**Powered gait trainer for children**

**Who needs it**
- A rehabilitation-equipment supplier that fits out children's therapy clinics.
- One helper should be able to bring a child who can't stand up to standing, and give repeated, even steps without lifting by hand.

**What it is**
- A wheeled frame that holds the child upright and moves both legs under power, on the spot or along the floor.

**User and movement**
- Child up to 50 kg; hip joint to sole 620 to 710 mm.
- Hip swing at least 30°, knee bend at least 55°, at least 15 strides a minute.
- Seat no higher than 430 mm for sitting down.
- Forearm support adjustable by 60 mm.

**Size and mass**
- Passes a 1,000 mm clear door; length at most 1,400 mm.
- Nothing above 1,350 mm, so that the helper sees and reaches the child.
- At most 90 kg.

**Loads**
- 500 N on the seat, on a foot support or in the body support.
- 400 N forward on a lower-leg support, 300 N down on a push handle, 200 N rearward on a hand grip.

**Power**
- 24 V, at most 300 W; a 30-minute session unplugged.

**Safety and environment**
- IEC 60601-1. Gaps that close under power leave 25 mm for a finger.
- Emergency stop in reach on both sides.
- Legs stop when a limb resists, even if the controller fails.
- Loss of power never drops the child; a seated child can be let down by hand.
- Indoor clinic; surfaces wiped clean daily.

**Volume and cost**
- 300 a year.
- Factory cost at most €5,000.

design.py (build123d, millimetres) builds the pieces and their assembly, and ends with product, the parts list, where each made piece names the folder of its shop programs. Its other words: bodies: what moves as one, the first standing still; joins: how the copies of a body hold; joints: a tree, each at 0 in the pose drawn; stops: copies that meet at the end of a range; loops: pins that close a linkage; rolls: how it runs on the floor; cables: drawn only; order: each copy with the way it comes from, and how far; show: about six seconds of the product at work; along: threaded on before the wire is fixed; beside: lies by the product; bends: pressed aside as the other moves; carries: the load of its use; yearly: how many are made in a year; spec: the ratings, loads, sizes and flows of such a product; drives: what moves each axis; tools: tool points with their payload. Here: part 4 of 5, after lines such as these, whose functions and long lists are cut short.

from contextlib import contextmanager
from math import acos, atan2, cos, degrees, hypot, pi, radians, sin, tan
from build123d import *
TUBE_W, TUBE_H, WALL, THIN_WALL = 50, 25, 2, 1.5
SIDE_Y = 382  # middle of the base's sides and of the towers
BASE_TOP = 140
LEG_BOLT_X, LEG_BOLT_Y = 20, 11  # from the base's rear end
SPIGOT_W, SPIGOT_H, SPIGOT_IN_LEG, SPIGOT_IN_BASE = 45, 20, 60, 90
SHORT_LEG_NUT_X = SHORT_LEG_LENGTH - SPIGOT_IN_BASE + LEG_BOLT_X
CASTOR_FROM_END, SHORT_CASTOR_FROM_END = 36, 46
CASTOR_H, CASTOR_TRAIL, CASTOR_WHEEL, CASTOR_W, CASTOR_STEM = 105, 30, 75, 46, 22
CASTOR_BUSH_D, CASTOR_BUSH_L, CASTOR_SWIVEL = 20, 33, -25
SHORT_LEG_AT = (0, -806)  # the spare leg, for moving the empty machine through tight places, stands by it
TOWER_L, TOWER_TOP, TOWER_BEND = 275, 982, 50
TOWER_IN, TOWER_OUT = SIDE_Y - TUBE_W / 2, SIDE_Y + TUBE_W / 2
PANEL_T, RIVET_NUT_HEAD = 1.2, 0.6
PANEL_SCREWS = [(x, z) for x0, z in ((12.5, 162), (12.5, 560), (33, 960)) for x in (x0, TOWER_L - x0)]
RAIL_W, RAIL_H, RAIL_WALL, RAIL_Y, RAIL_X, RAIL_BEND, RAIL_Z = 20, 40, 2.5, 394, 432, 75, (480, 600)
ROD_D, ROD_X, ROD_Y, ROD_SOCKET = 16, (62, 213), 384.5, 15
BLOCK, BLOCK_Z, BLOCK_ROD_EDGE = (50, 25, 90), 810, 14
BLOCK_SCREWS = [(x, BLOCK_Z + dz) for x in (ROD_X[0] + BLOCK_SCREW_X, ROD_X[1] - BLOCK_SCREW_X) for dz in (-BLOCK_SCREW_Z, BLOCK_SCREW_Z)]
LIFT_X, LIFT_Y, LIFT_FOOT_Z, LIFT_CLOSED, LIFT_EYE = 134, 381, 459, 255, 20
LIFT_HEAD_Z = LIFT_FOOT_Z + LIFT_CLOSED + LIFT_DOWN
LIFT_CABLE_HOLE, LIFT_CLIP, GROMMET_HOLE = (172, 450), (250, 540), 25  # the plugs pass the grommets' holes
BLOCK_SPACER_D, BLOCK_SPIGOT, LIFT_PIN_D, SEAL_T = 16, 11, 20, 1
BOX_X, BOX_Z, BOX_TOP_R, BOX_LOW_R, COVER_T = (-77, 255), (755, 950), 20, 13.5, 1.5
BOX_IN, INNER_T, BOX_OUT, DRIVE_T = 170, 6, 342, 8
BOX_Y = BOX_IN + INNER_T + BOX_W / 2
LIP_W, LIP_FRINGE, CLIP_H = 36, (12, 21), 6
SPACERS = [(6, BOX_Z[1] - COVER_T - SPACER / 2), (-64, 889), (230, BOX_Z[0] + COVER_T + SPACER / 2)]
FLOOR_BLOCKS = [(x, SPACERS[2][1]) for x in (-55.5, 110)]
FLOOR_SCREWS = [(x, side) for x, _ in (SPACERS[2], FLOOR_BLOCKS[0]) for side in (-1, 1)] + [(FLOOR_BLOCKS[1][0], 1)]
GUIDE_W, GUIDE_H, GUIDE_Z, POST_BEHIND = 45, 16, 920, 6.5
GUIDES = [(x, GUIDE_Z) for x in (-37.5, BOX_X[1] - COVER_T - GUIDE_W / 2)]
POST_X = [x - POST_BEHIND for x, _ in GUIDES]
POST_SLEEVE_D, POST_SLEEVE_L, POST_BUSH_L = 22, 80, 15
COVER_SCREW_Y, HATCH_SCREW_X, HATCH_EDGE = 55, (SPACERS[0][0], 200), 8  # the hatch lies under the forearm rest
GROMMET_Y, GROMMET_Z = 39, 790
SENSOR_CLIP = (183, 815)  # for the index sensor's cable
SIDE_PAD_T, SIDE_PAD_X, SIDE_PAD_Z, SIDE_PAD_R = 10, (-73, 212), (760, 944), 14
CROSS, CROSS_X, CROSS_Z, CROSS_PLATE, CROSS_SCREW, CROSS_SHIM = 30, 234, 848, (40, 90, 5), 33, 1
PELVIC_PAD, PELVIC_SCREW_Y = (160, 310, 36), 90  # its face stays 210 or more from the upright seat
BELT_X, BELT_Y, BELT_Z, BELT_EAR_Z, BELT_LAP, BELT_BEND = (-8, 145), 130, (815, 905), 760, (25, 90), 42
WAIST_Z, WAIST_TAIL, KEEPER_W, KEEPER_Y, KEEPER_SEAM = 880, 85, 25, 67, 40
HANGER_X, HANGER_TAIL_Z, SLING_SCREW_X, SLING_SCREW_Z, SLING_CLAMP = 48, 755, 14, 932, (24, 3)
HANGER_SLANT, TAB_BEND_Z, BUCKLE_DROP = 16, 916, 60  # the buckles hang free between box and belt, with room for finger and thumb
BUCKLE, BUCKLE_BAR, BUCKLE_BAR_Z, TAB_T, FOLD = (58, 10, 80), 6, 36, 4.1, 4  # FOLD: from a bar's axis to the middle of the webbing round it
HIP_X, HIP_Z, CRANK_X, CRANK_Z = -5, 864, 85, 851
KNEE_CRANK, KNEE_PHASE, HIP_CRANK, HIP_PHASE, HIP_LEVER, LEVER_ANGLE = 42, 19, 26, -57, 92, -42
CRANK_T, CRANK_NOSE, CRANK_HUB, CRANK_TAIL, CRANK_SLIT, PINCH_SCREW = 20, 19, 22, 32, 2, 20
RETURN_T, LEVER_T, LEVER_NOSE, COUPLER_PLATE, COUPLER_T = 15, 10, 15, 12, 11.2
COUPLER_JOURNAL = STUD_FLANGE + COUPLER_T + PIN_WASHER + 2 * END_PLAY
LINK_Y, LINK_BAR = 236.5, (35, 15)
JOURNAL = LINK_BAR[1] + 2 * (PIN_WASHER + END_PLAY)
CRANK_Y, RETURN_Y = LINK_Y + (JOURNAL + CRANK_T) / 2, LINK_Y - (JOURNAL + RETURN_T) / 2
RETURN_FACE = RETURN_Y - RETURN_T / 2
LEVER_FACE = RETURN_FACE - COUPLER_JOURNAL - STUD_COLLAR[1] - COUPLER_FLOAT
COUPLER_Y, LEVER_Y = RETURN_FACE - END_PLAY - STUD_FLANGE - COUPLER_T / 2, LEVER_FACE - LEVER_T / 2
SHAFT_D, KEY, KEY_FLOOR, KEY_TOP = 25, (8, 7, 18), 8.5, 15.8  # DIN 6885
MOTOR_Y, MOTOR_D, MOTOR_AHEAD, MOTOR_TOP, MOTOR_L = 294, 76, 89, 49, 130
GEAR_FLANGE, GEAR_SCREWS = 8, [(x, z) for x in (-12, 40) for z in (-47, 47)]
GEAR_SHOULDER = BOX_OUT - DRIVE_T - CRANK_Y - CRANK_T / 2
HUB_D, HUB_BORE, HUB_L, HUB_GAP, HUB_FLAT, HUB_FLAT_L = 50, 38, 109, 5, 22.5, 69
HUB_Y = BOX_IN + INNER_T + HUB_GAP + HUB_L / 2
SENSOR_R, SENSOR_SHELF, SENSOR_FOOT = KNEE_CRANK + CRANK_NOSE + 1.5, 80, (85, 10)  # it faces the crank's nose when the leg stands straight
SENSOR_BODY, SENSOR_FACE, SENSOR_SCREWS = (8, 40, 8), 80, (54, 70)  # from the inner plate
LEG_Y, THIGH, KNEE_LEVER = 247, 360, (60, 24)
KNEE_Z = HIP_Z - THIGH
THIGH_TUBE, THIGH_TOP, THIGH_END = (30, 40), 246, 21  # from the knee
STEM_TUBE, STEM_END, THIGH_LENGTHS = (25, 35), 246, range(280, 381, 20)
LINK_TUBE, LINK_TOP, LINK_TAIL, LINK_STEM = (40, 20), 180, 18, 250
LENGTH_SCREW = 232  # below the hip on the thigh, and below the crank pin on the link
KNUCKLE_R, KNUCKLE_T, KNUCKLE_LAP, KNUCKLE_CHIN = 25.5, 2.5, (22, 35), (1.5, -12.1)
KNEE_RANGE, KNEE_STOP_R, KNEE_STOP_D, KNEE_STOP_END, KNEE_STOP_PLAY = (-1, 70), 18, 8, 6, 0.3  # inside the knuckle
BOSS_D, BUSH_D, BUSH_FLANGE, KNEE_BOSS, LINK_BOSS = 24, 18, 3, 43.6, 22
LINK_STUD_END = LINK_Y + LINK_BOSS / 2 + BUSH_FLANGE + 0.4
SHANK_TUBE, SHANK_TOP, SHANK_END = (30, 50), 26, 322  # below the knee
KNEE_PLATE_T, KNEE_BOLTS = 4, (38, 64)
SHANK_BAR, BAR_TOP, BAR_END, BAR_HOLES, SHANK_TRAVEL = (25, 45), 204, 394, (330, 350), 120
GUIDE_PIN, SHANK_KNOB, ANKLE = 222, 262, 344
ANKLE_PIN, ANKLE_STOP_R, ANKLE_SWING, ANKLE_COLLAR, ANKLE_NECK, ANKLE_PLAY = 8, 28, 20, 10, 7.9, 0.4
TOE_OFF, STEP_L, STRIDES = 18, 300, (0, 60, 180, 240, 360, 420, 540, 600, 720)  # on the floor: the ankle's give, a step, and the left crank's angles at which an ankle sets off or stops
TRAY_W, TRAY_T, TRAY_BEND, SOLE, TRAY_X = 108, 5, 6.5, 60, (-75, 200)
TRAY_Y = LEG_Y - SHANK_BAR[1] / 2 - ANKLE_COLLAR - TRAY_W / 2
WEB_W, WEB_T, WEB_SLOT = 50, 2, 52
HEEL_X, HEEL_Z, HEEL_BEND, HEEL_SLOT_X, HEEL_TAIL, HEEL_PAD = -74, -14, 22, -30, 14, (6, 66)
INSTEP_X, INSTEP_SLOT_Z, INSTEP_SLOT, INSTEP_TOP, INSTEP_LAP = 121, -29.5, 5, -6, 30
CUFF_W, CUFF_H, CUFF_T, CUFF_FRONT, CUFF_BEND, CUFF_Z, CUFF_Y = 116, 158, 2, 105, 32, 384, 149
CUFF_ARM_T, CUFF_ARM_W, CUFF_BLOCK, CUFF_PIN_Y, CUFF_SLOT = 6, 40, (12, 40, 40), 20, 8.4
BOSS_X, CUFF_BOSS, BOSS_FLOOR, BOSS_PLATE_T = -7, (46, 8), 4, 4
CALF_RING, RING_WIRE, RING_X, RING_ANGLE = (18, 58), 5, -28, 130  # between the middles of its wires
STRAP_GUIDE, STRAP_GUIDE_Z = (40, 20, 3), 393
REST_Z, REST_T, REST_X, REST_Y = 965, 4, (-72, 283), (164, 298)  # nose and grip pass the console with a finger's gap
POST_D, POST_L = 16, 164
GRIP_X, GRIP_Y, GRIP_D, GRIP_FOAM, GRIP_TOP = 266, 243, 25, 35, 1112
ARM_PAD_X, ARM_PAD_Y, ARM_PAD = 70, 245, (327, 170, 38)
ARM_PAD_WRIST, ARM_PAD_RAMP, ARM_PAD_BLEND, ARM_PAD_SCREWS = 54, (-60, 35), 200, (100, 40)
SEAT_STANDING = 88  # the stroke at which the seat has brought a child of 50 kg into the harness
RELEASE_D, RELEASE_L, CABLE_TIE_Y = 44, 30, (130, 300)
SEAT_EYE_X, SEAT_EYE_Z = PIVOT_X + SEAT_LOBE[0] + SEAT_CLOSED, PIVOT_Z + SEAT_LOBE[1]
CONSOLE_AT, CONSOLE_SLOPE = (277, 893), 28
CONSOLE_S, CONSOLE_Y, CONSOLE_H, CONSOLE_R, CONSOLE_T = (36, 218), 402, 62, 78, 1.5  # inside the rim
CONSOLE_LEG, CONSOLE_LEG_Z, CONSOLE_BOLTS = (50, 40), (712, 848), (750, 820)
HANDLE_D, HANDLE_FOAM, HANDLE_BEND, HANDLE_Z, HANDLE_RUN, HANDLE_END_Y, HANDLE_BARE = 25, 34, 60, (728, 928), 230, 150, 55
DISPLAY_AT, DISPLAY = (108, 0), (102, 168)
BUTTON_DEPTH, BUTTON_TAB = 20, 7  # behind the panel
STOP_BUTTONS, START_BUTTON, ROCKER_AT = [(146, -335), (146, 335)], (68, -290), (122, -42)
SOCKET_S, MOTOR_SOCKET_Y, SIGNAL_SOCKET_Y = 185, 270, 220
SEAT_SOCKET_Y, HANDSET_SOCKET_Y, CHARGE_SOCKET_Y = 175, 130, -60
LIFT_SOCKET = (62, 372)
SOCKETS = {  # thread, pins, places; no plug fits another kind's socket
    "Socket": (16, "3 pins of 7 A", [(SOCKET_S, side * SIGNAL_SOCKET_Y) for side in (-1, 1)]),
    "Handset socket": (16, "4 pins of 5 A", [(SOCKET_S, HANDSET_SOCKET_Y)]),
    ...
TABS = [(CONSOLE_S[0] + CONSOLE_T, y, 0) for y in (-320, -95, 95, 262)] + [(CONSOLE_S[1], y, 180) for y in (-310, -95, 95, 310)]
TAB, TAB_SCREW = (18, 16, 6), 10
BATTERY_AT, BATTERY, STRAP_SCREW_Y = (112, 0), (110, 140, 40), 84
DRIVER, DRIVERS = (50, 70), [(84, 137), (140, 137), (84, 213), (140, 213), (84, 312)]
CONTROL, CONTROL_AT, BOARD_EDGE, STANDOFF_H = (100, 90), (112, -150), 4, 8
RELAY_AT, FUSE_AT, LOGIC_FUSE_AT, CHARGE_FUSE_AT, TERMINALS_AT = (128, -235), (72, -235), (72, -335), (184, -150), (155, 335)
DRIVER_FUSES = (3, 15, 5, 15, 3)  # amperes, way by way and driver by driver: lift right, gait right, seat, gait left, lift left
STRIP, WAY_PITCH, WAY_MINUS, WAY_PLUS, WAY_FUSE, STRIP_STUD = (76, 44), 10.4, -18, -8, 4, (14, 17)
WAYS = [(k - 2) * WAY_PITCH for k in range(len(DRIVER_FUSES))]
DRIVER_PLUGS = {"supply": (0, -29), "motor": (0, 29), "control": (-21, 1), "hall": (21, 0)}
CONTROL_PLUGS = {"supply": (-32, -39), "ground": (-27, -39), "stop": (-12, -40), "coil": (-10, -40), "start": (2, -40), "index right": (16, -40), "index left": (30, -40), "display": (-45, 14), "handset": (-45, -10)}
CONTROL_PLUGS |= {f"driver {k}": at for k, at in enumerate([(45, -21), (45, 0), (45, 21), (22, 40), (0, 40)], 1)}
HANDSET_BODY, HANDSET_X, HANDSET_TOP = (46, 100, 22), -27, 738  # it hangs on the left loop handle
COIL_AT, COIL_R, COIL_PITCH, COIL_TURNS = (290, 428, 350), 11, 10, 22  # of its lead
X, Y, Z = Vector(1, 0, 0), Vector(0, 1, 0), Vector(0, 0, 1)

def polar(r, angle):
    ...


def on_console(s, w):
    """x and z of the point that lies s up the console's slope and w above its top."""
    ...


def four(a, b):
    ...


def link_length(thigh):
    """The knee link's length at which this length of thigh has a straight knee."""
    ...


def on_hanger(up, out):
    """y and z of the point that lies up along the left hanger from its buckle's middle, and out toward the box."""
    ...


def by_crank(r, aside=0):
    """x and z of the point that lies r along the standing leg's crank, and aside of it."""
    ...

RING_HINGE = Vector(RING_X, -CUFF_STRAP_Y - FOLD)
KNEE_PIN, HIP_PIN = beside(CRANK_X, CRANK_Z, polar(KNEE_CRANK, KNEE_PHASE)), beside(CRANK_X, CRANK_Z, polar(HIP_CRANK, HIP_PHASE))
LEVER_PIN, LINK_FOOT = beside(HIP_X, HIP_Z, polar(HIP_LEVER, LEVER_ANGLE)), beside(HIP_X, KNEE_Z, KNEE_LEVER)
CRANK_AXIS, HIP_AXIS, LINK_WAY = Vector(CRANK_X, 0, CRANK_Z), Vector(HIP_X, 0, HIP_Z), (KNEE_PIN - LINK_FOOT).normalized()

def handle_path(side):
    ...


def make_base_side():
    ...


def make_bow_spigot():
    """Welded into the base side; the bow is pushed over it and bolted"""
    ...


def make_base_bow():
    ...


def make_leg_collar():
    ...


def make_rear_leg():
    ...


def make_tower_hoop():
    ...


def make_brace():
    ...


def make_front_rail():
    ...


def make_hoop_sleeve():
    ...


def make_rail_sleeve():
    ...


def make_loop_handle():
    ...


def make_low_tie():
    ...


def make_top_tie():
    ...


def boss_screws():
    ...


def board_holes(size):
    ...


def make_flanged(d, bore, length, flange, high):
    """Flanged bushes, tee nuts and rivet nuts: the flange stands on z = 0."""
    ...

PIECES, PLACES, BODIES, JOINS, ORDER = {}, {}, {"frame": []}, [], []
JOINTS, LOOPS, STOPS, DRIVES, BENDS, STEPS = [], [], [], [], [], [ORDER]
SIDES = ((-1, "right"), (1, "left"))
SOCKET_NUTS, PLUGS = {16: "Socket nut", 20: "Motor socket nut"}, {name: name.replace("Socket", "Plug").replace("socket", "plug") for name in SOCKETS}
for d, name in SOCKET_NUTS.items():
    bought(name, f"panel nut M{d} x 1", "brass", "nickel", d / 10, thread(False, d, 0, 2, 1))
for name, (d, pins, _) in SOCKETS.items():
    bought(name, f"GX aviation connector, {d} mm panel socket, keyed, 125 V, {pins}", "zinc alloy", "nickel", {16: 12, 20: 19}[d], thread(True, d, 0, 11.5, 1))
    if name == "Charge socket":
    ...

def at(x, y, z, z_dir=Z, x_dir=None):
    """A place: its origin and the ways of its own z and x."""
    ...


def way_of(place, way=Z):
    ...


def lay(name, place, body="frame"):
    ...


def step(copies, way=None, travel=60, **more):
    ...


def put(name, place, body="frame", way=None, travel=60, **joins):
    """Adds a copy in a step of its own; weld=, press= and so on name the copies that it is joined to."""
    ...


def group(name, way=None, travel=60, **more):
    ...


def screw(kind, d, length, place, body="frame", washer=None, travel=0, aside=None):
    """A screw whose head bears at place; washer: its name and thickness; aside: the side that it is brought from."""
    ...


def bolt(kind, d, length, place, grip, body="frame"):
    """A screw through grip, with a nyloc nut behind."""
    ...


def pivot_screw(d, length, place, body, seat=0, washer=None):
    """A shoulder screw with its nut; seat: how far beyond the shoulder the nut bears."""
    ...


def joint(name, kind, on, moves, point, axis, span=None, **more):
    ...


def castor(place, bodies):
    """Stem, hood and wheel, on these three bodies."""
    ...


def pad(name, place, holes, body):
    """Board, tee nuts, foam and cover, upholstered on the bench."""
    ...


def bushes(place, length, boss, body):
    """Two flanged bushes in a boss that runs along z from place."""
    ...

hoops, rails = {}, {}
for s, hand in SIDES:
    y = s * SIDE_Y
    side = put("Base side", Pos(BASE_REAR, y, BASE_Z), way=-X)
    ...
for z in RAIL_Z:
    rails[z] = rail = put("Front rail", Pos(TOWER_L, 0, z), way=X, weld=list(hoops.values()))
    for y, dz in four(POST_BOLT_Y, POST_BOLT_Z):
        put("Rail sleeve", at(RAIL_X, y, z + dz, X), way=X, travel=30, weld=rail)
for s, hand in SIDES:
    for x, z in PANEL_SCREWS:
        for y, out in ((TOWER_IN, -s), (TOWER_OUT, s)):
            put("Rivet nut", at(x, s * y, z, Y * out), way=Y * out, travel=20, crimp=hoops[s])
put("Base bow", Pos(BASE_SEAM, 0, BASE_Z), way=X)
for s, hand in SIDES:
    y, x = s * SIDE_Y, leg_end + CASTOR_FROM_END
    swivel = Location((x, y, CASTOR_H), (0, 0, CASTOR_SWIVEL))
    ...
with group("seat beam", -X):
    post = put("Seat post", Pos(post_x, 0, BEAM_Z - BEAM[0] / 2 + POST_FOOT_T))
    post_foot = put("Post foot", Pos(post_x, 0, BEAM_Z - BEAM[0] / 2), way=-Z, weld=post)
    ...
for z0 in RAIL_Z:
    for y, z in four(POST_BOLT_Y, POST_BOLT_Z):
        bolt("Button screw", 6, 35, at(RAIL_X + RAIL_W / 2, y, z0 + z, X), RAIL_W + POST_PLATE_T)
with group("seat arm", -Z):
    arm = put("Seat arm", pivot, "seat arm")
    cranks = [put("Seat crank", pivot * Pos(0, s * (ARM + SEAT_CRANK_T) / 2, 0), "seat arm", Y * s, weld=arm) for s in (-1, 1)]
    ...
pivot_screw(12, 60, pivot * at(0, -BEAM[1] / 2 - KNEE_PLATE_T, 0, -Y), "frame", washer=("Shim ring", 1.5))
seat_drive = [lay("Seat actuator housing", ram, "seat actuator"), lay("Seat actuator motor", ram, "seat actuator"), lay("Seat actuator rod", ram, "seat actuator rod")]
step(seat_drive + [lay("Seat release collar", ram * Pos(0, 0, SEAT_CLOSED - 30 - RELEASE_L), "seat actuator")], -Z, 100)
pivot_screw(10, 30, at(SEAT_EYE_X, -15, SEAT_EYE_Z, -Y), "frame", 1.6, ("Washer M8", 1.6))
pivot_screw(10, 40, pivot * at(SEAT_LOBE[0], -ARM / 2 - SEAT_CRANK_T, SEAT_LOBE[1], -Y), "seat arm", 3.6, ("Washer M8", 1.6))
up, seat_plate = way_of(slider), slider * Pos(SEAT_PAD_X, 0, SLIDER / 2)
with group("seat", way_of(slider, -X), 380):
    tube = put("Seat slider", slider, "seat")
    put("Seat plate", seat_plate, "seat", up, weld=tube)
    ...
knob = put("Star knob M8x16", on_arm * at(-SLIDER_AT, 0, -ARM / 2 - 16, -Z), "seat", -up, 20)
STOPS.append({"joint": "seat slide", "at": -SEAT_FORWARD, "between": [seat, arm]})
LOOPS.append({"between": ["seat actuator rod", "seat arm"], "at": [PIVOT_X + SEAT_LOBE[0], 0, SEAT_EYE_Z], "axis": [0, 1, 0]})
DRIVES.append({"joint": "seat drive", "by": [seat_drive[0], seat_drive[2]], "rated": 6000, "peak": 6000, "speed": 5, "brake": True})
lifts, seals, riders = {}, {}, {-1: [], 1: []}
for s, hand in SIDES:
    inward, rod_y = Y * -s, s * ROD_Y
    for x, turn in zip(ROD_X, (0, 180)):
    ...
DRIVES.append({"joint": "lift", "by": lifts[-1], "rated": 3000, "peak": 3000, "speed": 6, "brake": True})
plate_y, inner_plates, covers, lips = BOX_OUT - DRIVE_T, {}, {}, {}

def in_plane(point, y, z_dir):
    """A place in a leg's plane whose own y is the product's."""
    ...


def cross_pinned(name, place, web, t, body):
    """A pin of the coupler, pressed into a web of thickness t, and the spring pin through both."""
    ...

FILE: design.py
for s, hand in SIDES:
    inward, outward = Y * -s, Y * s
    crank, thigh, coupler, link = f"crank {hand}", f"thigh {hand}", f"coupler {hand}", f"knee link {hand}"
    on_crank = lambda y: in_plane(CRANK_AXIS, s * y, KNEE_PIN - CRANK_AXIS)
    on_pin = lambda point, y, way: at(point.X, s * y, point.Z, way, way_of(on_crank(y), X))
    with group(f"hip box {hand}", path=[list(inward * 60), [0, 0, 400]]):
        put("Drive plate", Pos(HIP_X, s * (plate_y + DRIVE_T / 2), HIP_Z), "carriage")
        riders[s].append(put("Lift pin", at(LIFT_X, s * BOX_OUT, LIFT_HEAD_Z, outward), "carriage", outward, 20))
        screw("Button screw", 8, 20, at(LIFT_X, s * plate_y, LIFT_HEAD_Z, inward), "carriage")
        motor_top, throw = Pos(CRANK_X + MOTOR_AHEAD, s * MOTOR_Y, CRANK_Z - MOTOR_TOP - 6), way_of(on_crank(CRANK_Y))
        motor = [lay(f"Gear case {hand}", Pos(CRANK_X, s * plate_y, CRANK_Z), "carriage"), lay("Gear shaft", at(CRANK_X, s * plate_y, CRANK_Z, inward, throw), crank)]
        step(motor + [lay("Motor can", motor_top, "carriage"), lay("Motor encoder", motor_top * Pos(0, 0, -MOTOR_L), "carriage")], inward, 20)
        for x, z in GEAR_SCREWS:  # from inside, so that the motor is changed with the box on the lift
            screw("Cap screw", 6, 16, at(CRANK_X + x, s * (plate_y - GEAR_FLANGE), CRANK_Z + z, inward), "carriage")
        put("Crank key", on_crank(plate_y - GEAR_SHOULDER - KEY[2] / 2 - 0.2) * Pos(0, 0, KEY_FLOOR), crank, throw, 10)
        with group(f"crank {hand}", inward, 25):
            spring_pin = lambda y, web: put("Crank spring pin", on_crank(y) * at(-18, 0, KNEE_CRANK, X), crank, way_of(on_crank(y), -X), 40, press=[web, pin])
            web = put("Crank", on_crank(CRANK_Y), crank, clamp=motor[1])
            pin = put("Crank pin", on_pin(KNEE_PIN, LINK_Y, outward), crank, inward, 25, press=web)
            spring_pin(CRANK_Y, web)
            put("Link washer", on_pin(KNEE_PIN, LINK_Y + JOURNAL / 2, inward), crank, inward, 40)
            with group(f"link stem {hand}", inward, 40):
                link_stem = put("Link stem", in_plane(KNEE_PIN, s * LINK_Y, LINK_WAY), link)
                put("Link bush", on_pin(KNEE_PIN, LINK_Y + LINK_BAR[1] / 2, inward), link, inward, 20, press=link_stem)
            put("Link washer", on_pin(KNEE_PIN, LINK_Y - JOURNAL / 2, outward), crank, inward, 20)
            with group(f"return crank {hand}", inward, 20):
                web = put("Return crank", on_crank(RETURN_Y), crank, press=pin)
                with group(f"coupler {hand}", inward, 20):
                    plate = put("Coupler", in_plane(HIP_PIN, s * COUPLER_Y, LEVER_PIN - HIP_PIN), coupler)
                    for point, side in ((HIP_PIN, 1), (LEVER_PIN, -1)):
                        put("Coupler bush", on_pin(point, COUPLER_Y + side * COUPLER_T / 2, outward * side), coupler, outward * side, 15, press=plate)
                put("Coupler washer", on_pin(HIP_PIN, RETURN_FACE - COUPLER_JOURNAL, outward), crank, inward, 20)
                cross_pinned("Coupler pin", on_pin(HIP_PIN, RETURN_FACE, outward), web, RETURN_T, crank)
            spring_pin(RETURN_Y, web)
        screw("Cap screw", 8, 40, on_crank(CRANK_Y) * at(CRANK_HUB, 0, -PINCH_SCREW, X), crank)
        put("Hip axle", at(HIP_X, s * plate_y, HIP_Z, inward), "carriage", inward, 20)
        screw("Button screw", 8, 16, at(HIP_X, s * BOX_OUT, HIP_Z, outward), "carriage", ("Large washer M8", 2))
        with group(f"hip hub {hand}", inward, 180):
            hub = put("Hip hub", at(HIP_X, s * HUB_Y, HIP_Z, Y, -Z), thigh)
            lever = put("Hip lever", in_plane(HIP_AXIS, s * LEVER_Y, LEVER_PIN - HIP_AXIS), thigh, inward, weld=hub)
            stem = put("Thigh stem", Pos(HIP_X, s * LEG_Y, HIP_Z), thigh, -Z, weld=hub)
            cross_pinned("Lever pin", at(LEVER_PIN.X, s * LEVER_FACE, LEVER_PIN.Z, inward, (LEVER_PIN - HIP_AXIS).cross(Y)), lever, LEVER_T, thigh)
            put("Rivet nut M8", at(HIP_X + STEM_TUBE[0] / 2, s * LEG_Y, HIP_Z - LENGTH_SCREW, X), thigh, X, 20, crimp=stem)
            for end in (-1, 1):
                seat_at = at(HIP_X, s * HUB_Y + end * HUB_L / 2, HIP_Z, Y * -end)
                rings = [lay("Bearing outer ring", seat_at, thigh), lay("Bearing inner ring", seat_at, "carriage")]
                step(rings, Y * end, 20)
                JOINS.append([rings[0], hub, "press"])
                if end < 0:
                    put("Bearing spacer", at(HIP_X, s * HUB_Y, HIP_Z, Y), "carriage", Y, HUB_L)
        put("Axle spacer", at(HIP_X, s * (BOX_IN + INNER_T), HIP_Z, outward), "carriage", inward, 20)
        for x, z in SPACERS:
            put("Spacer bar", Pos(x, s * BOX_Y, z), "carriage", inward, 180)
        for x, z in FLOOR_BLOCKS:
            put("Floor block", Location((x, s * plate_y, z), (0, 0, 90 + 90 * s)), "carriage", -Z, 20)
        for (x, z), post_at in zip(GUIDES, POST_X):
            with group(f"post guide {hand} {x}", Z, 100):
                guide = put("Post guide", Pos(x, s * BOX_Y, z), "carriage")
                top = Pos(post_at, s * BOX_Y, BOX_Z[1] - COVER_T)
                sleeve = put("Post sleeve", top, "carriage", Z, POST_SLEEVE_L, press=guide)
                for drop, way in ((POST_BUSH_L, Z), (POST_SLEEVE_L, -Z)):
                    put("Post bush", top * Pos(0, 0, -drop), "carriage", way, 20, press=sleeve)
        for x, z in SPACERS + GUIDES + FLOOR_BLOCKS:
            screw("Button screw", 6, 20, at(x, s * BOX_OUT, z, outward), "carriage")
        with group(f"box cover {hand}", inward, 180):
            covers[s] = put("Box cover", Pos(HIP_X, s * BOX_Y, HIP_Z), "carriage")
            for side in (-1, 1):
                put("Clinch nut", at(HATCH_SCREW_X[1], s * BOX_Y + side * COVER_SCREW_Y, BOX_Z[1] - COVER_T, -Z), "carriage", -Z, 10, press=covers[s])
                put("Grommet", at(BOX_X[1] - COVER_T / 2, s * BOX_Y + side * GROMMET_Y, GROMMET_Z, X), "carriage", X, 15)
        with group(f"inner plate {hand}", inward, 100):
            inner_plates[s] = put(f"Inner plate {hand}", Pos(HIP_X, s * (BOX_IN + INNER_T / 2), HIP_Z), "carriage")
            sensor = at(*(CRANK_AXIS + throw * SENSOR_R + outward * (BOX_IN + INNER_T)), throw, inward.cross(throw))
            with group(f"index sensor {hand}", outward, 20):
                put("Sensor bracket", sensor * Pos(0, 0, SENSOR_BODY[2]), "carriage")
                put("Index sensor", sensor, "carriage", -throw, 20)
                for y in SENSOR_SCREWS:
                    screw("Cap screw", 3, 8, sensor * Pos(0, -y, SENSOR_BODY[2] + 2), "carriage")
            for side in (-1, 1):
                screw("Button screw", 4, 8, sensor * at(side * SENSOR_FOOT[1], -2, SENSOR_FOOT[0] - SENSOR_R, -Y), "carriage")
            put("Cable clip", at(SENSOR_CLIP[0], s * (BOX_IN + INNER_T), SENSOR_CLIP[1], outward, X - Z), "carriage", outward, 15, glue=inner_plates[s])
        put("Floor block", Location((FLOOR_BLOCKS[0][0], s * (BOX_IN + INNER_T), FLOOR_BLOCKS[0][1]), (0, 0, 90 - 90 * s)), "carriage", -Z, 20)
        for x, z in SPACERS + GUIDES + FLOOR_BLOCKS[:1]:
            screw("Countersunk screw", 6, 16, at(x, s * BOX_IN, z, inward), "carriage")
        on_floor, lips[s] = lambda z: Location((HIP_X, s * BOX_Y, BOX_Z[0] + z), (90 - 90 * s, 0, 0)), []
        for name, lip in (("Box floor", "Long lip"), ("Floor strip", "Short lip")):
            with group(f"{name.lower()} {hand}", -Z, 160):
                floor = put(name, on_floor(COVER_T / 2), "carriage")
                lips[s].append(put(lip, on_floor(COVER_T + SEAL_T / 2), "carriage", Z, 20, glue=floor))
        put("Box hatch", Pos(sum(HATCH_SCREW_X) / 2, s * BOX_Y, BOX_Z[1]), "carriage", Z, 20)
        fixings = [(x, side, BOX_Z[1] + COVER_T, Z) for x in HATCH_SCREW_X for side in (-1, 1)] + [(BOX_X[1], side, GUIDE_Z, X) for side in (-1, 1)]
        for x, side, z, way in fixings + [(x, side, BOX_Z[0], -Z) for x, side in FLOOR_SCREWS]:
            screw("Button screw", 4, 10, at(x, s * (BOX_Y + side * COVER_SCREW_Y), z, way), "carriage")
    for x, z in BLOCK_SCREWS:
        riders[s].append(screw("Cap screw", 8, 65, at(x, s * (ROD_Y + BLOCK[1] / 2), z, outward), "carriage", ("Large washer M8", 2)))
    BENDS += [[seals[s], rider] for rider in riders[s]]
    screw("Button screw", 5, 12, at(LIFT_X, s * (LIFT_Y + LIFT_EYE / 2), LIFT_HEAD_Z, outward), "carriage", ("Large washer M5", 1.2), 40)
    joint(crank, "hinge", "carriage", crank, (CRANK_X, s * CRANK_Y, CRANK_Z), Y, holds_by=motor, after={"seat drive": SEAT_STANDING})
    joint(f"hip {hand}", "hinge", "carriage", thigh, (HIP_X, s * LEG_Y, HIP_Z), -Y, (-13, 22.5))
    joint(coupler, "hinge", crank, coupler, HIP_PIN + outward * COUPLER_Y, -Y)
    joint(link, "hinge", crank, link, KNEE_PIN + outward * LINK_Y, -Y)
    LOOPS.append({"between": [coupler, thigh], "at": list(LEVER_PIN + outward * COUPLER_Y), "axis": [0, 1, 0]})
    LOOPS.append({"between": [link, f"shank {hand}"], "at": list(LINK_FOOT + outward * LINK_Y), "axis": [0, 1, 0]})
    DRIVES.append({"joint": crank, "by": motor, "rated": 24, "peak": 50, "speed": 120, "brake": True})

# ---------------------------------------------------------------- pelvic support
with group("pelvic bar", Z, 250):
    tube = put("Cross tube", Pos(CROSS_X, 0, CROSS_Z), "carriage")
    for s in (-1, 1):
        put("Cross plate", Pos(CROSS_X, s * (BOX_IN - CROSS_SHIM - CROSS_PLATE[2] / 2), CROSS_Z), "carriage", Y * s, weld=tube)
for s, hand in SIDES:
    put("Cross shim", Pos(CROSS_X, s * (BOX_IN - CROSS_SHIM / 2), CROSS_Z), "carriage", X, 50)
    for z in (-CROSS_SCREW, CROSS_SCREW):
        screw("Button screw", 6, 12, at(CROSS_X, s * (BOX_IN - CROSS_SHIM - CROSS_PLATE[2]), CROSS_Z + z, Y * -s), "carriage")
    y = s * (BOX_IN - SIDE_PAD_T / 2)
    put("Side pad", Pos(0, y, 0), "carriage", Y * -s, 20, glue=inner_plates[s])
with group("pelvic pad", Z, 250):
    pad("Pelvic", at(CROSS_X - CROSS / 2, 0, CROSS_Z, -X, Z), [(0, -PELVIC_SCREW_Y), (0, PELVIC_SCREW_Y)], "carriage")
for y in (-PELVIC_SCREW_Y, PELVIC_SCREW_Y):
    screw("Button screw", 6, 10, at(CROSS_X - CROSS / 2 + THIN_WALL, y, CROSS_Z, X), "carriage", travel=45)
with group("harness", Z, 240):  # put on the seated child, and buckled to the boxes once the seat has raised it
    front = put("Front belt", Pos(), "carriage")
    for s, hand in SIDES:
        put("Belt keeper", Pos(0, s * KEEPER_Y, 0), "carriage", in_place="threaded", sew=front)
    sling = put("Pelvic sling", Pos(), "carriage", -X, 30, sew=front)
    sling_pad = put("Sling pad", Pos(), "carriage", Z, 180, glue=sling)
    rear = put("Rear belt", Pos(), "carriage", -X, 180, sew=sling)
    buckle = [lay(name, at(BELT_X[1] + BUCKLE[1] / 2, 0, WAIST_Z, Y, Z), "carriage") for name in ("Buckle tongue", "Buckle socket")]
    step(buckle, X, 20)
    put("Waist strap", Pos(0, 0, WAIST_Z), "carriage", in_place="threaded", sew=rear, clamp=buckle)
    for s, hand in SIDES:
        hanging = Location((HANGER_X, 0, 0), (0, 0, 90 - 90 * s))
        buckle = [lay(name, hanging * Location((0, *on_hanger(0, 0)), (-HANGER_SLANT, 0, 0)), "carriage") for name in ("Buckle tongue", "Buckle socket")]
        step(buckle, Y * s, 20)
        put("Sling hanger", hanging, "carriage", in_place="threaded", sew=rear, clamp=buckle[0])
        put("Sling tab", hanging, "carriage", in_place="threaded", sew=buckle[1])
for s, hand in SIDES:
    put("Sling clamp", Pos(HANGER_X, s * (BOX_IN - TAB_T - SLING_CLAMP[1] / 2), SLING_SCREW_Z), "carriage", Y * -s, 20)
    for x in (-SLING_SCREW_X, SLING_SCREW_X):
        screw("Button screw", 5, 16, at(HANGER_X + x, s * (BOX_IN - TAB_T - SLING_CLAMP[1]), SLING_SCREW_Z, Y * -s), "carriage")

# ---------------------------------------------------------------- legs
trays = {}
for s, hand in SIDES:
    inward, outward, knee = Y * -s, Y * s, Pos(HIP_X, s * LEG_Y, KNEE_Z)
    thigh, link, shank, bar, foot = (f"{name} {hand}" for name in ("thigh", "knee link", "shank", "shank bar", "foot"))
    with group(f"thigh tube {hand}", -Z, 150):
        tube = put("Thigh tube", knee, thigh)
        knuckle = [put("Knuckle cheek", knee * Pos(0, side * (THIGH_TUBE[1] + KNUCKLE_T) / 2, 0), thigh, Y * side, weld=tube) for side in (-1, 1)]
        boss = knee * at(0, -KNEE_BOSS / 2, 0, Y)
        knee_boss = put("Knee boss", boss, thigh, Y, weld=knuckle)
        put("Knuckle wrap", knee, thigh, -Z, weld=[tube, *knuckle])
        bushes(boss, KNEE_BOSS, knee_boss, thigh)
    screw("Button screw", 8, 20, knee * at(THIGH_TUBE[0] / 2, 0, THIGH - LENGTH_SCREW, X), thigh)
    on_link = in_plane(LINK_FOOT, s * LINK_Y, LINK_WAY)
    with group(f"knee link {hand}", -LINK_WAY, 150):
        tube = put("Link tube", on_link, link)
        boss = on_link * at(0, -LINK_BOSS / 2, 0, Y)
        bushes(boss, LINK_BOSS, put("Link boss", boss, link, Y, weld=tube), link)
    screw("Button screw", 8, 16, on_link * at(LINK_TUBE[0] / 2, 0, link_length(THIGH) - LENGTH_SCREW, X), link)
    half = SHANK_TUBE[1] / 2
    with group(f"shank {hand}", -Z, 100):
        tube = put(f"Shank tube {hand}", knee, shank)
        put("Weld nut", knee * at(SHANK_TUBE[0] / 2, 0, -SHANK_KNOB, X), shank, X, weld=tube)
        put("Cuff arm", Location((HIP_X, s * (LEG_Y - half), CUFF_Z), (90 - 90 * s, 0, 0)), shank, inward, weld=tube)
        put("Strap guide", Location((HIP_X, s * LEG_Y, STRAP_GUIDE_Z), (90 - 90 * s, 0, 0)), shank, -X, weld=tube)
        with group(f"foot {hand}", -Z, 140):
            slide = put("Shank bar", knee, bar)
            ankle = knee * at(0, -s * SHANK_BAR[1] / 2, -ANKLE, inward)
            stop = put("Ankle pin", knee * at(0, -s * (SHANK_BAR[1] / 2 - 16), -ANKLE - ANKLE_STOP_R, inward), bar, inward, 20, press=slide)
            put("Thrust washer", knee * at(0, -s * SHANK_BAR[1] / 2, -ANKLE - ANKLE_STOP_R, inward), bar, inward, 20)  # the loaded tray leans on it
            put("Ankle bush", ankle, bar, inward, 20)
            tray = Pos(HIP_X, s * TRAY_Y, KNEE_Z - ANKLE)
            with group(f"tray {hand}", inward, 20):
                trays[s] = put(f"Foot tray {hand}", tray, foot)
                put("Tread", tray * Pos(0, 0, -SOLE - TRAY_T), foot, -Z, 20, glue=trays[s])
                slides = [put("Strap slide", tray * at(HEEL_SLOT_X, cheek * TRAY_W / 2, HEEL_Z, Y * cheek), foot, Y * cheek, 20) for cheek in (-1, 1)]
                put("Heel pad", tray, foot, Z, 80, glue=put("Heel strap", tray, foot, in_place="threaded", tie=slides))
                for name, turn in (("Instep strap", 0), ("Instep flap", 180)):
                    put(name, tray * Location((INSTEP_X, 0, 0), (0, 0, turn)), foot, in_place="threaded", tie=trays[s])
            put("Nylon washer", ankle * Pos(0, 0, ANKLE_COLLAR + TRAY_T + ANKLE_PLAY), bar, inward, 20)
            screw("Button screw", 8, 40, ankle * Pos(0, 0, ANKLE_COLLAR + ANKLE_NECK), bar, ("Large washer M8", 2))
        guide = put("Stop pin", knee * at(9.5, 0, -GUIDE_PIN, -X) * Pos(0, 0, 0.5), bar, -X, 30, press=slide)
        knob = put("Star knob M8x16", knee * at(SHANK_BAR[0] / 2 + 16, 0, -SHANK_KNOB, X), shank, X, 20)
    with group(f"knee lever {hand}", inward, 50):
        lever = put("Knee lever", knee * Pos(0, -s * (half + KNEE_PLATE_T / 2), 0), shank)
        put("Link stud", at(LINK_FOOT.X, s * LINK_STUD_END, LINK_FOOT.Z, inward), shank, outward, weld=lever)
    screw("Button screw", 6, 12, at(LINK_FOOT.X, s * LINK_STUD_END, LINK_FOOT.Z, outward), shank, ("Large washer M6", 1.6))
    knee_stop = put("Knee stop", knee * at(0, 0, -KNEE_STOP_R, Y), shank, outward)
    put("Knee plate", knee * Pos(0, s * (half + KNEE_PLATE_T / 2), 0), shank, outward, 20)
    face = half + KNEE_PLATE_T
    for z in KNEE_BOLTS:
        head = knee * at(0, -s * face, -z, inward)
        put("Nut cap", head * at(0, 0, -2 * face, -Z), shank, outward, 20, press=bolt("Button screw", 8, 70, head, 2 * face, shank)[1])
    head = knee * at(0, -s * face, 0, inward)
    pin, knee_nut = pivot_screw(12, 60, head, shank, washer=("Shim ring", 1.5))  # the nut seats on the shoulder, and leaves the joint free
    put("Knee head cap", head, shank, inward, 20, press=pin)
    put("Knee nut cap", head * at(0, 0, -2 * face, -Z), shank, outward, 25, press=knee_nut)
    cuff = Location((HIP_X, s * CUFF_Y, CUFF_Z), (90 - 90 * s, 0, 0))
    boss = cuff * at(BOSS_X, CUFF_W / 2 - CUFF_T, 0, -Y)
    with group(f"cuff {hand}", path=[[-20, 0, 0], list(inward * 30), [0, 0, 150], [-250, 0, 0]]):
        shell = put("Cuff shell", cuff, shank)
        cuff_block = put("Cuff block", cuff * Pos(CUFF_FRONT, 0, 0), shank, X, weld=shell)
        put("Cuff pin", cuff * at(CUFF_FRONT + 1.5, CUFF_PIN_Y / 2, 0, X), shank, X, 20, press=cuff_block)
        put("Cuff liner", cuff, shank, -X, 160, glue=shell)
        felt = put("Cuff cover", cuff, shank, X, 160, glue=shell)
        put("Cuff binding", cuff, shank, in_place="wound", glue=[shell, felt])
        ring = put("Calf ring", cuff * Location(RING_HINGE, (0, 0, RING_ANGLE)), shank, -X, 20)
        put("Ring tab", cuff, shank, in_place="threaded", sew=felt, tie=ring)
        put(f"{hand.capitalize()} calf strap", cuff, shank, in_place="threaded")
        put("Boss plate", boss * at(0, 0, -CUFF_T - WEB_T, -Z), shank, outward, 10)
        put("Cuff boss", boss, shank, inward, 20)
        for x, y in boss_screws():
            screw("Button screw", 4, 12, boss * Pos(x, y, BOSS_FLOOR), shank, aside=X * -60)
    put("Star knob M8x16", cuff * at(CUFF_FRONT + CUFF_BLOCK[0] + CUFF_ARM_T, -CUFF_PIN_Y / 2, 0, X), shank, X, 20)
    BENDS += [[lip, copy] for lip in lips[s] for copy in BODIES[thigh] if copy.startswith("Thigh")]
    BENDS += [[lips[s][0], copy] for copy in BODIES[link] if copy.startswith("Link stem")]
    joint(f"knee {hand}", "hinge", thigh, shank, knee.position, Y, KNEE_RANGE)
    joint(f"shank length {hand}", "slide", shank, bar, ankle.position, Z, (0, SHANK_TRAVEL), holds_by=[knob, slide])
    joint(f"ankle {hand}", "hinge", bar, foot, ankle.position, -Y, (0, ANKLE_SWING), holds_by="load")  # the floor tips the toe up, and it falls back on its stop
    STOPS += [{"joint": f"knee {hand}", "at": end, "between": [knee_stop, knuckle[0]]} for end in KNEE_RANGE]
    STOPS += [{"joint": f"shank length {hand}", "at": end, "between": [guide, tube]} for end in (0, SHANK_TRAVEL)]
    STOPS += [{"joint": f"ankle {hand}", "at": end, "between": [stop, trays[s]]} for end in (0, ANKLE_SWING)]

# ---------------------------------------------------------------- forearm rests
for s, hand in SIDES:
    rest, under = f"forearm rest {hand}", Pos(ARM_PAD_X, s * ARM_PAD_Y, REST_Z)
    with group(rest, Z, POST_L + 20):
        plate = put(f"Rest plate {hand}", under * Pos(0, 0, REST_T / 2), rest)
        posts = [put("Rest post", Pos(x, s * BOX_Y, REST_Z), rest, -Z, weld=plate) for x in POST_X]
        grip = put("Grip tube", Pos(GRIP_X, s * GRIP_Y, REST_Z + REST_T), rest, Z, weld=plate)
        put("Grip foam", Pos(GRIP_X, s * GRIP_Y, GRIP_TOP), rest, Z, 160, press=grip)
        for x, post in zip(POST_X, posts):
            put("Rest post plug", at(x, s * BOX_Y, REST_Z - POST_L, -Z), rest, -Z, 20, press=post)
        buffers = [put("Rest buffer", Pos(x, s * (BOX_Y - 24), REST_Z), rest, -Z, 10, glue=plate) for x in POST_X]
        with group(f"arm pad {hand}", Z):
            pad("Arm", under * Pos(0, 0, REST_T), four(*ARM_PAD_SCREWS), rest)
        for x, y in four(*ARM_PAD_SCREWS):
            screw("Button screw", 6, 12, under * at(x, y, 0, -Z), rest)
    knob = put("Star knob M8x25", at(POST_X[1] + POST_D / 2 + 25, s * BOX_Y, GUIDE_Z, X), "carriage", X, 28)  # tight, its hub stands clear of the cover
    joint(rest, "slide", "carriage", rest, (POST_X[1], s * BOX_Y, REST_Z), Z, (0, POST_L + 10), comes_out=True, holds_by=[knob, posts[1]])
    STOPS.append({"joint": rest, "at": 0, "between": [buffers[0], covers[s]]})

# ---------------------------------------------------------------- console
CONSOLE = Location((CONSOLE_AT[0], 0, CONSOLE_AT[1]), (0, -CONSOLE_SLOPE, 0))
up, FLOOR = way_of(CONSOLE), CONSOLE * Pos(0, 0, CONSOLE_T - CONSOLE_H)
leg_x, legs = TOWER_L + CONSOLE_LEG[0] / 2, {}

with group("console", X, 100):
    top = put("Console top", CONSOLE)
    rim = put("Console rim", CONSOLE, way=-up, weld=top)
    back = put("Console back", CONSOLE, way=-up, weld=[top, rim])
    for x, y, turn in TABS:
        put("Console tab", FLOOR * Location((x, y, 0), (0, 0, turn)), way=-up, travel=20, weld=rim if turn else back)
    for s, hand in SIDES:
        leg_y = s * (CONSOLE_Y - CONSOLE_LEG[1] / 2)
        legs[s] = put("Console leg", Pos(leg_x, leg_y, CONSOLE_LEG_Z[0]), way=Y * -s, weld=rim)
        put("Console leg cap", Pos(leg_x, leg_y, CONSOLE_LEG_Z[1]), way=Y * -s, weld=legs[s])
    for s, hand in SIDES:
        put("Beam plug", at(leg_x, s * (CONSOLE_Y - CONSOLE_LEG[1] / 2), CONSOLE_LEG_Z[0], -Z, Y), way=-Z, travel=20, press=legs[s])
    put("Display", CONSOLE * Pos(*DISPLAY_AT, 0), way=up, travel=30, glue=top)
    for name, place in [("Stop button", p) for p in STOP_BUTTONS] + [("Start button", START_BUTTON)]:
        put(name, CONSOLE * Pos(*place, 0), way=up, travel=50)
        put("Button nut", CONSOLE * at(*place, -CONSOLE_T, -Z), way=-up, travel=50)
    put("Power switch", CONSOLE * at(ROCKER_AT[0], -CONSOLE_Y - CONSOLE_T, ROCKER_AT[1], -Y), way=-Y, travel=30, snap=rim)
    with group("electronics tray", -up, 80):
        floor = put("Console floor", CONSOLE)
        for name, size, (x, y) in [("Driver board", DRIVER, p) for p in DRIVERS] + [("Control board", CONTROL, CONTROL_AT)]:
            for a, b in board_holes(size):
                put("Standoff", FLOOR * Pos(x + a, y + b, -CONSOLE_T), way=-up, travel=15, press=floor)
            put(name, FLOOR * Pos(x, y, STANDOFF_H - CONSOLE_T), way=up)
            for a, b in board_holes(size):
                screw("Cap screw", 3, 8, FLOOR * Pos(x + a, y + b, STANDOFF_H - CONSOLE_T + 1.6))
        put("Battery", FLOOR * Pos(*BATTERY_AT, 0), way=up, glue=floor)  # on hook-and-loop tape under its strap, so that it lifts out
        put("Battery strap", FLOOR * Pos(*BATTERY_AT, 0), way=up)
        for name, place in (("Motor relay", RELAY_AT), ("Fuse holder", FUSE_AT), ("Logic fuse holder", LOGIC_FUSE_AT), ("Charge fuse holder", CHARGE_FUSE_AT)):
            put(name, FLOOR * Pos(*place, 0), way=up)
        terminals = put("Terminal strip", FLOOR * Pos(*TERMINALS_AT, 0), way=up)
        for x, amperes in zip(WAYS, DRIVER_FUSES):
            put(f"Fuse {amperes} A", FLOOR * Pos(TERMINALS_AT[0] + x, TERMINALS_AT[1] + WAY_FUSE, 8), way=up, travel=20, press=terminals)
        fixings = [(BATTERY_AT[0], s * STRAP_SCREW_Y, CONSOLE_T) for s in (-1, 1)] + [(x + 20, y, 2) for x, y in (RELAY_AT, FUSE_AT, LOGIC_FUSE_AT, CHARGE_FUSE_AT)] + [(TERMINALS_AT[0] + dx, TERMINALS_AT[1], 3) for dx in (-33, 33)]
        for x, y, t in fixings:
            bolt("Button screw", 4, 12, FLOOR * at(x, y, -CONSOLE_T, -Z), CONSOLE_T + t)
        for name, (d, _, places) in SOCKETS.items():
            for place in places:
                put(name, FLOOR * at(*place, 0, -Z), way=up, travel=20)
                put(SOCKET_NUTS[d], FLOOR * at(*place, -CONSOLE_T, -Z), way=-up, travel=20)
    for x, y, turn in TABS:
        screw("Button screw", 4, 8, FLOOR * at(x + polar(TAB_SCREW, turn)[0], y, -CONSOLE_T, -Z))
for s, hand in SIDES:
    foot = Pos(TOWER_L + WALL + HANDLE_D / 2, s * SIDE_Y, HANDLE_Z[0])
    corner, end = (foot.position + Vector(p) for p in handle_path(s)[2:])
    with group(f"push handle {hand}", Z, 140):
        handle = put(f"Push handle {hand}", foot)
        for z in CONSOLE_BOLTS:
            put("Hoop sleeve", at(foot.position.X, s * SIDE_Y, z, X), way=X, travel=30, weld=handle)
        put("Handle foam", at(*corner, up * s, way_of(CONSOLE, -X)), along=handle)
        put("Handle plug", at(*end, Y * -s), way=Y * -s, press=handle)
    for z in CONSOLE_BOLTS:
        screw("Button screw", 8, 65, at(TOWER_L + WALL + HANDLE_D, s * SIDE_Y, z, X))
        put("Nyloc nut M8", at(TOWER_L - TUBE_H, s * SIDE_Y, z, -X), path=[[-13.3, 0, 0], [0, s * 60, 0]])
for name, (_, _, places) in SOCKETS.items():
    for place in places:
        put(PLUGS[name], FLOOR * at(*place, 0, -Z), way=-up, travel=20)
for y in CABLE_TIE_Y:
    put("Cable tie", Pos(RAIL_X, y, RAIL_Z[0]), in_place="tied", tie=rails[RAIL_Z[0]])
hook = Pos(HANDSET_X, SIDE_Y, HANDSET_TOP)
handset = [lay("Handset", hook)] + [lay("Handset key", hook * at(x, HANDSET_BODY[2] / 2, -18 - 15 * row, Y)) for x in (-9, 9) for row in range(5)]
step(handset, path=[[0, 0, 11.5], [0, 60, 0]])
JOINS.append([handset[0], loop_handle, "rests"])

# ---------------------------------------------------------------- outer panels
for s, hand in SIDES:
    put("Outer panel", Pos(0, s * (TOWER_OUT + RIVET_NUT_HEAD + PANEL_T / 2), BASE_TOP), way=Y * s)
    for x, z in PANEL_SCREWS:
        screw("Button screw", 5, 16, at(x, s * (TOWER_OUT + RIVET_NUT_HEAD + PANEL_T), z, Y * s))

# ---------------------------------------------------------------- the spare short leg
spare, before = Pos(*SHORT_LEG_AT, 0), len(BODIES["frame"])
with group("spare leg", -Y):
    leg = put("Short leg", spare * Pos(0, 0, BASE_TOP - SPIGOT_H / 2))
    put("Castor bush", spare * Pos(SHORT_CASTOR_FROM_END, 0, CASTOR_H), way=-Z, weld=leg)
    for y in (-LEG_BOLT_Y, LEG_BOLT_Y):
        put("Rivet nut M8", spare * at(SHORT_LEG_NUT_X, y, BASE_TOP - SPIGOT_H, -Z), way=-Z, travel=20, crimp=leg)
    castor(spare * Location((SHORT_CASTOR_FROM_END, 0, CASTOR_H), (0, 0, CASTOR_SWIVEL)), ["frame"] * 3)
SPARE = BODIES["frame"][before:]

# Rails
#   24 V: battery 25.2 V 7 Ah (30 A) -> fuse 20 A. Charging: capped socket with female contacts -> fuse 5 A -> the battery's charge port.
#   24 V drives, held by the control board to 290 W together: fuse -> motor relay (40 A) -> the terminal strip's plus stud, and battery minus -> its minus stud, on 2.5 mm2.
#     Way 1 to 5 (fuses 3, 15, 5, 15, 3 A) -> driver 1 to 5, each on its own red and black lead of 1.5 mm2.
#     Each driver has a Hall current sensor in its motor's lead (150 mV an ampere), which shuts the bridge on a short circuit (14 A).
#     Force limit: comparators on the control board drop the relay, without the processor, until the start button is pressed again:
#     gait motors at 6.6 A (26 N m at the crank), seat at 4.6 A, lifts at 2.4 A, either way round, and if a driver's lead is off.
#   24 V logic, 0.4 A: fuse -> fuse 2 A -> power switch -> control board.
#   5 V, 1 A: converter on the control board -> controller, display, handset, Hall encoders, index sensors.
# Motors (each behind a worm or screw that locks itself, so none has a brake coil)
#   gait left and right, 6 A, 13 A peak, fuses 15 A: drivers 4 and 2 -> 20 mm socket, 7 pins (two of 10 A a pole) -> hanging loop -> hip box
#   lift left and right, 1.5 A, fuses 3 A: drivers 5 and 1 -> GX16 socket, 6 pins -> grommet in the tower; end switches inside
#   seat, 4 A, fuse 5 A: driver 3 -> GX16 socket, 5 pins -> lower rail -> actuator; end switches inside
# Sensors and controls
#   Hall encoders of gait motors, lifts and seat: in the motor's cable -> its driver's Hall header -> control board
#   motor currents: the drivers' sense outputs -> control board, which also stops on a set rise over the empty stride's current at the same crank angle
#     (spasm, contracture; the margin shrinks as the knee straightens), or over the seat's lifting current
#   Gates on the control board pass "lift down" only while both cranks stand on their index. The lifts only push, so they can't press the trays down;
#     their low end is stored with the leg length: treads on the floor to walk the frame along, or 60 higher to step on the spot.
#   crank index sensors (3 pins), handset (4 pins): GX16 sockets -> control board; display and start button: control board
#   Seat and lift run only while their key is held, the seat to the end stored for the child; the legs run only once the seat is up.
#   Each session begins with one slow, empty stride. A knee link that is set a hole off its thigh runs the knee on to one of its two stops there, and trips the drive.
#   two stop buttons, normally closed, in series with the relay's coil: either cuts all drives; the start button arms them again
CABLES, DECK = [], CONSOLE_T - CONSOLE_H
RED, BLACK, GREY = "red rubber", "black rubber", "grey rubber"


def cable(d, finish, *points):
    """Points (x, y, z), with the body that holds them if it isn't the frame."""
    spots = [Vector(*p[:3]) for p in points]
    ways = [(b - a).normalized() for a, b in zip(spots, spots[1:])]
    ways = [ways[0], *((a + b).normalized() for a, b in zip(ways, ways[1:])), ways[-1]]
    CABLES.append({"d": d, "finish": finish, "through": [[p[3] if len(p) > 3 else "frame", list(spot), list(way)] for p, spot, way in zip(points, spots, ways)]})


def in_console(s, y, w):
    x, z = on_console(s, w)
    return x, y, z


def wire(d, finish, start, end, *via):
    """A lead inside the console. start and end: a terminal's place and the way that the lead leaves it."""
    def leaving(terminal, toward):
        spot, out = Vector(terminal[0]), terminal[1]
        aside = Vector(toward) - spot
        aside = (aside - out * aside.dot(out)).normalized()
        return [(spot, out), (spot + (out + aside) * (3.6 * d), aside)]

    first, last = leaving(start, via[0] if via else end[0]), leaving(end, via[-1] if via else start[0])
    spots = [first[1][0], *map(Vector, via), last[1][0]]
    run = list(first)
    for a, b, c in zip(spots, spots[1:], spots[2:]):  # each corner is rounded off
        reach = min(4 * d, 0.45 * (b - a).length, 0.45 * (c - b).length)
        run += [(b + way * (reach * side), way) for way, side in (((b - a).normalized(), -1), ((c - b).normalized(), 1))]
    run += [(spot, -way) for spot, way in last[::-1]]
    CABLES.append({"d": d, "finish": finish, "through": [["frame", list(in_console(*spot)), list(way_of(CONSOLE, way))] for spot, way in run]})


def on_deck(place, offset, high):
    return (place[0] + offset[0], place[1] + offset[1], DECK + high), Z


BOARD_TOP = STANDOFF_H - CONSOLE_T + 1.6
driver = lambda k, plug: on_deck(DRIVERS[k - 1], DRIVER_PLUGS[plug], BOARD_TOP)
control = lambda plug: on_deck(CONTROL_AT, CONTROL_PLUGS[plug], BOARD_TOP)
socket = lambda y, pin=0: on_deck((SOCKET_S, y), (pin, 0), 12)
terminal = lambda x, y: on_deck(TERMINALS_AT, (x, y), 11)
relay = lambda a, b: on_deck(RELAY_AT, (a, b), 26)
fuse = lambda a, b=0: on_deck(FUSE_AT, (a, b), 24)
battery = lambda s, side: ((BATTERY_AT[0] + s, BATTERY_AT[1] + side * BATTERY[1] / 2, DECK + 30), Y * side)
button = lambda place, tab: ((place[0] + tab * 5, place[1], -BUTTON_DEPTH - BUTTON_TAB), -Z)
rocker = lambda tab: ((ROCKER_AT[0] + tab * 3.5, 17 - CONSOLE_Y - CONSOLE_T, ROCKER_AT[1]), Y)
lift_socket = lambda side, pin: on_deck((LIFT_SOCKET[0], side * LIFT_SOCKET[1]), (pin, 0), 12)

# supply
wire(3.6, RED, battery(-35, -1), fuse(-8), (70, -150, -22))
wire(3.6, RED, fuse(8), relay(-8, 0))
wire(3.6, RED, relay(8, 0), terminal(-STRIP_STUD[0], STRIP_STUD[1]), (90, -165, -14), (47, -95, -14), (47, 95, -14), (90, 250, -14), (100, 345, -24))
wire(3.6, BLACK, battery(40, 1), terminal(*STRIP_STUD), (175, 150, -10), (190, 290, -22), (205, 335, -30))
wire(2.4, RED, socket(CHARGE_SOCKET_Y, 2), on_deck(CHARGE_FUSE_AT, (8, 0), 24), (190, -110, -27))
wire(2.4, RED, on_deck(CHARGE_FUSE_AT, (-8, 0), 24), battery(40, -1), (170, -105, -27))
wire(2.4, BLACK, socket(CHARGE_SOCKET_Y, -2), battery(48, -1), (182, -90, -32))
wire(3.6, RED, fuse(8, -4), on_deck(LOGIC_FUSE_AT, (8, 0), 24), (92, -262, -20), (92, -312, -20))
wire(2, RED, on_deck(LOGIC_FUSE_AT, (-8, 0), 24), rocker(-1), (95, -358, -28))
wire(2, RED, rocker(1), control("supply"), (112, -290, -30), (98, -225, -22))
wire(2, BLACK, battery(-25, -1), control("ground"), (84, -150, -32))
for k, (x, place) in enumerate(zip(WAYS, DRIVERS), 1):
    for finish, row, pole in ((RED, WAY_PLUS, -2.5), (BLACK, WAY_MINUS, 2.5)):
        lane = [(TERMINALS_AT[0] + x + (-26 if k < 4 else 18), 290, -26 - 2 * pole), (place[0] + 26, place[1] - 60 + 30 * (k < 5), -22 - 2 * pole)]
        wire(3, finish, terminal(x, row), on_deck(place, (pole, DRIVER_PLUGS["supply"][1]), BOARD_TOP), *lane)
# stop circuit and controls
wire(2, GREY, control("stop"), button(STOP_BUTTONS[0], -1), (98, -215, -40), (112, -285, -34))
wire(2, GREY, button(STOP_BUTTONS[0], 1), button(STOP_BUTTONS[1], 1), (200, -305, -35), (212, -240, -36), (212, 240, -36), (200, 305, -35))
wire(2, GREY, button(STOP_BUTTONS[1], -1), relay(0, 8), (128, 295, -34), (112, 255, -34), (100, 175, -28), (43, 95, -30), (43, -95, -30), (90, -170, -27))
wire(2, GREY, relay(0, -8), control("coil"), (150, -240, -27))
wire(3, GREY, control("start"), button(START_BUTTON, 1), (100, -225, -36), (98, -270, -38))
wire(3, GREY, control("display"), ((DISPLAY_AT[0] - 30, -DISPLAY[1] / 2, -8), -Y), (70, -125, -20))
wire(3, GREY, control("handset"), socket(HANDSET_SOCKET_Y), (110, -130, -34), (176, -90, -38), (176, 80, -38))
wire(3, GREY, control("index right"), socket(-SIGNAL_SOCKET_Y))
wire(3, GREY, control("index left"), socket(SIGNAL_SOCKET_Y), (152, -122, -32), (205, -95, -33), (205, 170, -30))
for k in range(1, 6):
    wire(3.5, GREY, control(f"driver {k}"), driver(k, "control"), (177 + 4 * k, -80, -18), (177 + 4 * k, 80, -18), (DRIVERS[k - 1][0] + 10, DRIVERS[k - 1][1] - 25, -22))
# motors and their encoders
for k, y, lane in ((2, -MOTOR_SOCKET_Y, [(174, 90, -26), (174, -200, -26)]), (4, MOTOR_SOCKET_Y, [])):
    wire(4.5, BLACK, driver(k, "motor"), socket(y, -2), *lane)
    wire(3, GREY, driver(k, "hall"), socket(y, 3), *[(s + 22, y, w) for s, y, w in lane])
wire(4.5, BLACK, driver(3, "motor"), socket(SEAT_SOCKET_Y, -2), (140, 205, -26))
wire(3, GREY, driver(3, "hall"), socket(SEAT_SOCKET_Y, 3), (150, 190, -30))
for (s, hand), k in zip(SIDES, (1, 5)):
    x, z = LIFT_CABLE_HOLE
    clip_y = s * (panel_y - CLIP_H)
    down = [in_console(LIFT_SOCKET[0], s * LIFT_SOCKET[1], DECK - reach) for reach in (30, 55)]
    down += [(380, s * 358, 745), (310, s * 349, 690)]
    down += [*[(LIFT_CLIP[0], clip_y, LIFT_CLIP[1] + dz) for dz in (35, 8, -8, -30)], (225, s * 332, z + 8), (x + 18, s * 328, z), (x, s * 346, z), (x, s * 360, z), (x, s * LIFT_Y, z + 19), (x, s * LIFT_Y, LIFT_FOOT_Z + 14)]
    cable(5, BLACK, *down)
    wire(4.5, BLACK, driver(k, "motor"), lift_socket(s, 2), *[(52, 100, -24), (50, -95, -22), (46, -250, -24), (46, -320, -24)][:4 * (s < 0)])
    wire(3, GREY, driver(k, "hall"), lift_socket(s, -3), *[(100, 122, -32), (50, 98, -38), (48, -95, -38), (48, -250, -34), (48, -335, -33)][:5 * (s < 0)])
    plug_end = lambda y: [in_console(SOCKET_S, y, DECK - reach) for reach in (30, 55)]
    y = s * (BOX_Y + GROMMET_Y)
    cable(7, BLACK, *plug_end(s * MOTOR_SOCKET_Y), (512, s * 274, 800), (462, s * 282, 712), (370, s * 290, 730), (285, y, GROMMET_Z, "carriage"), (245, y, GROMMET_Z, "carriage"), (CRANK_X + MOTOR_AHEAD + MOTOR_D / 2 + 5, y, CRANK_Z - MOTOR_TOP - 16, "carriage"))
    y = s * (BOX_Y - GROMMET_Y)
    wall, tail = BOX_IN + INNER_T, SENSOR_FACE + SENSOR_BODY[0] / 2 - SENSOR_BODY[1]
    inside = [(270, y, GROMMET_Z), (245, y, GROMMET_Z), (220, s * (wall + 22), GROMMET_Z + 2)]
    inside += [(SENSOR_CLIP[0] + d, s * (wall + CLIP_H), SENSOR_CLIP[1] - d) for d in (15, 5, -5, -14)]
    for aside, reach in ((-20, 11), (-6, 18), (0, 32), (0, tail)):
        x, z = by_crank(SENSOR_R + SENSOR_BODY[2] / 2, aside)
        inside.append((x, s * (wall + reach), z))
    cable(5, BLACK, *plug_end(s * SIGNAL_SOCKET_Y), (520, s * 220, 810), (475, s * 219, 735), (380, s * 217, 750), *[(*p, "carriage") for p in inside])
motor_side = (SEAT_EYE_X - 52, SEAT_EYE_Z - 70)
on_rail = [(RAIL_X - RAIL_W / 2 - 3, y + dy, RAIL_Z[0]) for y in CABLE_TIE_Y[::-1] for dy in (8, -8)]
to_motor = [(motor_side[0], y, motor_side[1], "seat actuator") for y in (50, 27)]
cable(6, BLACK, *plug_end(SEAT_SOCKET_Y), (500, 185, 780), (400, 290, 675), (335, 345, 600), (335, 360, 520), (385, 355, RAIL_Z[0]), *on_rail, (400, 92, 450), (350, 85, 375), *to_motor)
lead = [(HANDSET_X, SIDE_Y, HANDSET_TOP - HANDSET_BODY[1] - reach) for reach in (25, 45)]
coil = [(COIL_AT[0] + polar(COIL_R, 90 * k)[0], COIL_AT[1] + polar(COIL_R, 90 * k)[1], COIL_AT[2] + COIL_PITCH * k / 4) for k in range(-1, 4 * COIL_TURNS)]
cable(3.5, "white rubber", *lead, (-18, 405, 510), (50, 420, 400), (210, 420, 345), *coil, (340, 425, 630), (400, 340, 685), (500, 150, 770), *plug_end(HANDSET_SOCKET_Y)[::-1])


def walking(before, angle):
    cranks = {"left": angle, "right": min(max(angle - 180, 0), 360)}
    move = {f"crank {hand}": turn for hand, turn in cranks.items()} | {f"ankle {hand}": TOE_OFF * (0 < turn % 360 <= 180) for hand, turn in cranks.items()}
    return {"move": move | {"roll": STEP_L * cranks["right"] / 180}, "seconds": (angle - before) / 180, "steady": True}


def copies(name, piece):
    return [place * piece for place in PLACES[name]]


if __name__ == "__main__":
    assembly = Compound(children=[
        *copies("Base bow", make_base_bow()),  # Base bow
        *copies("Base side", make_base_side()),  # Base side
        *copies("Leg collar", make_leg_collar()),  # Leg collar
        *copies("Bow spigot", make_bow_spigot()),  # Bow spigot
        *copies("Tower hoop", make_tower_hoop()),  # Tower hoop
        *copies("Hoop sleeve", make_hoop_sleeve()),  # Hoop sleeve
        *copies("Brace", make_brace()),  # Brace
        *copies("Loop handle", make_loop_handle()),  # Loop handle
        *copies("Low tie", make_low_tie()),  # Low tie
        *copies("Top tie", make_top_tie()),  # Top tie
        *copies("Front rail", make_front_rail()),  # Front rail
        *copies("Rail sleeve", make_rail_sleeve()),  # Rail sleeve
        *copies("Rivet nut", make_flanged(7, 5, 11.9, 7.9, RIVET_NUT_HEAD)),  # Rivet nut
        *copies("Rear leg", make_rear_leg()),  # Rear leg
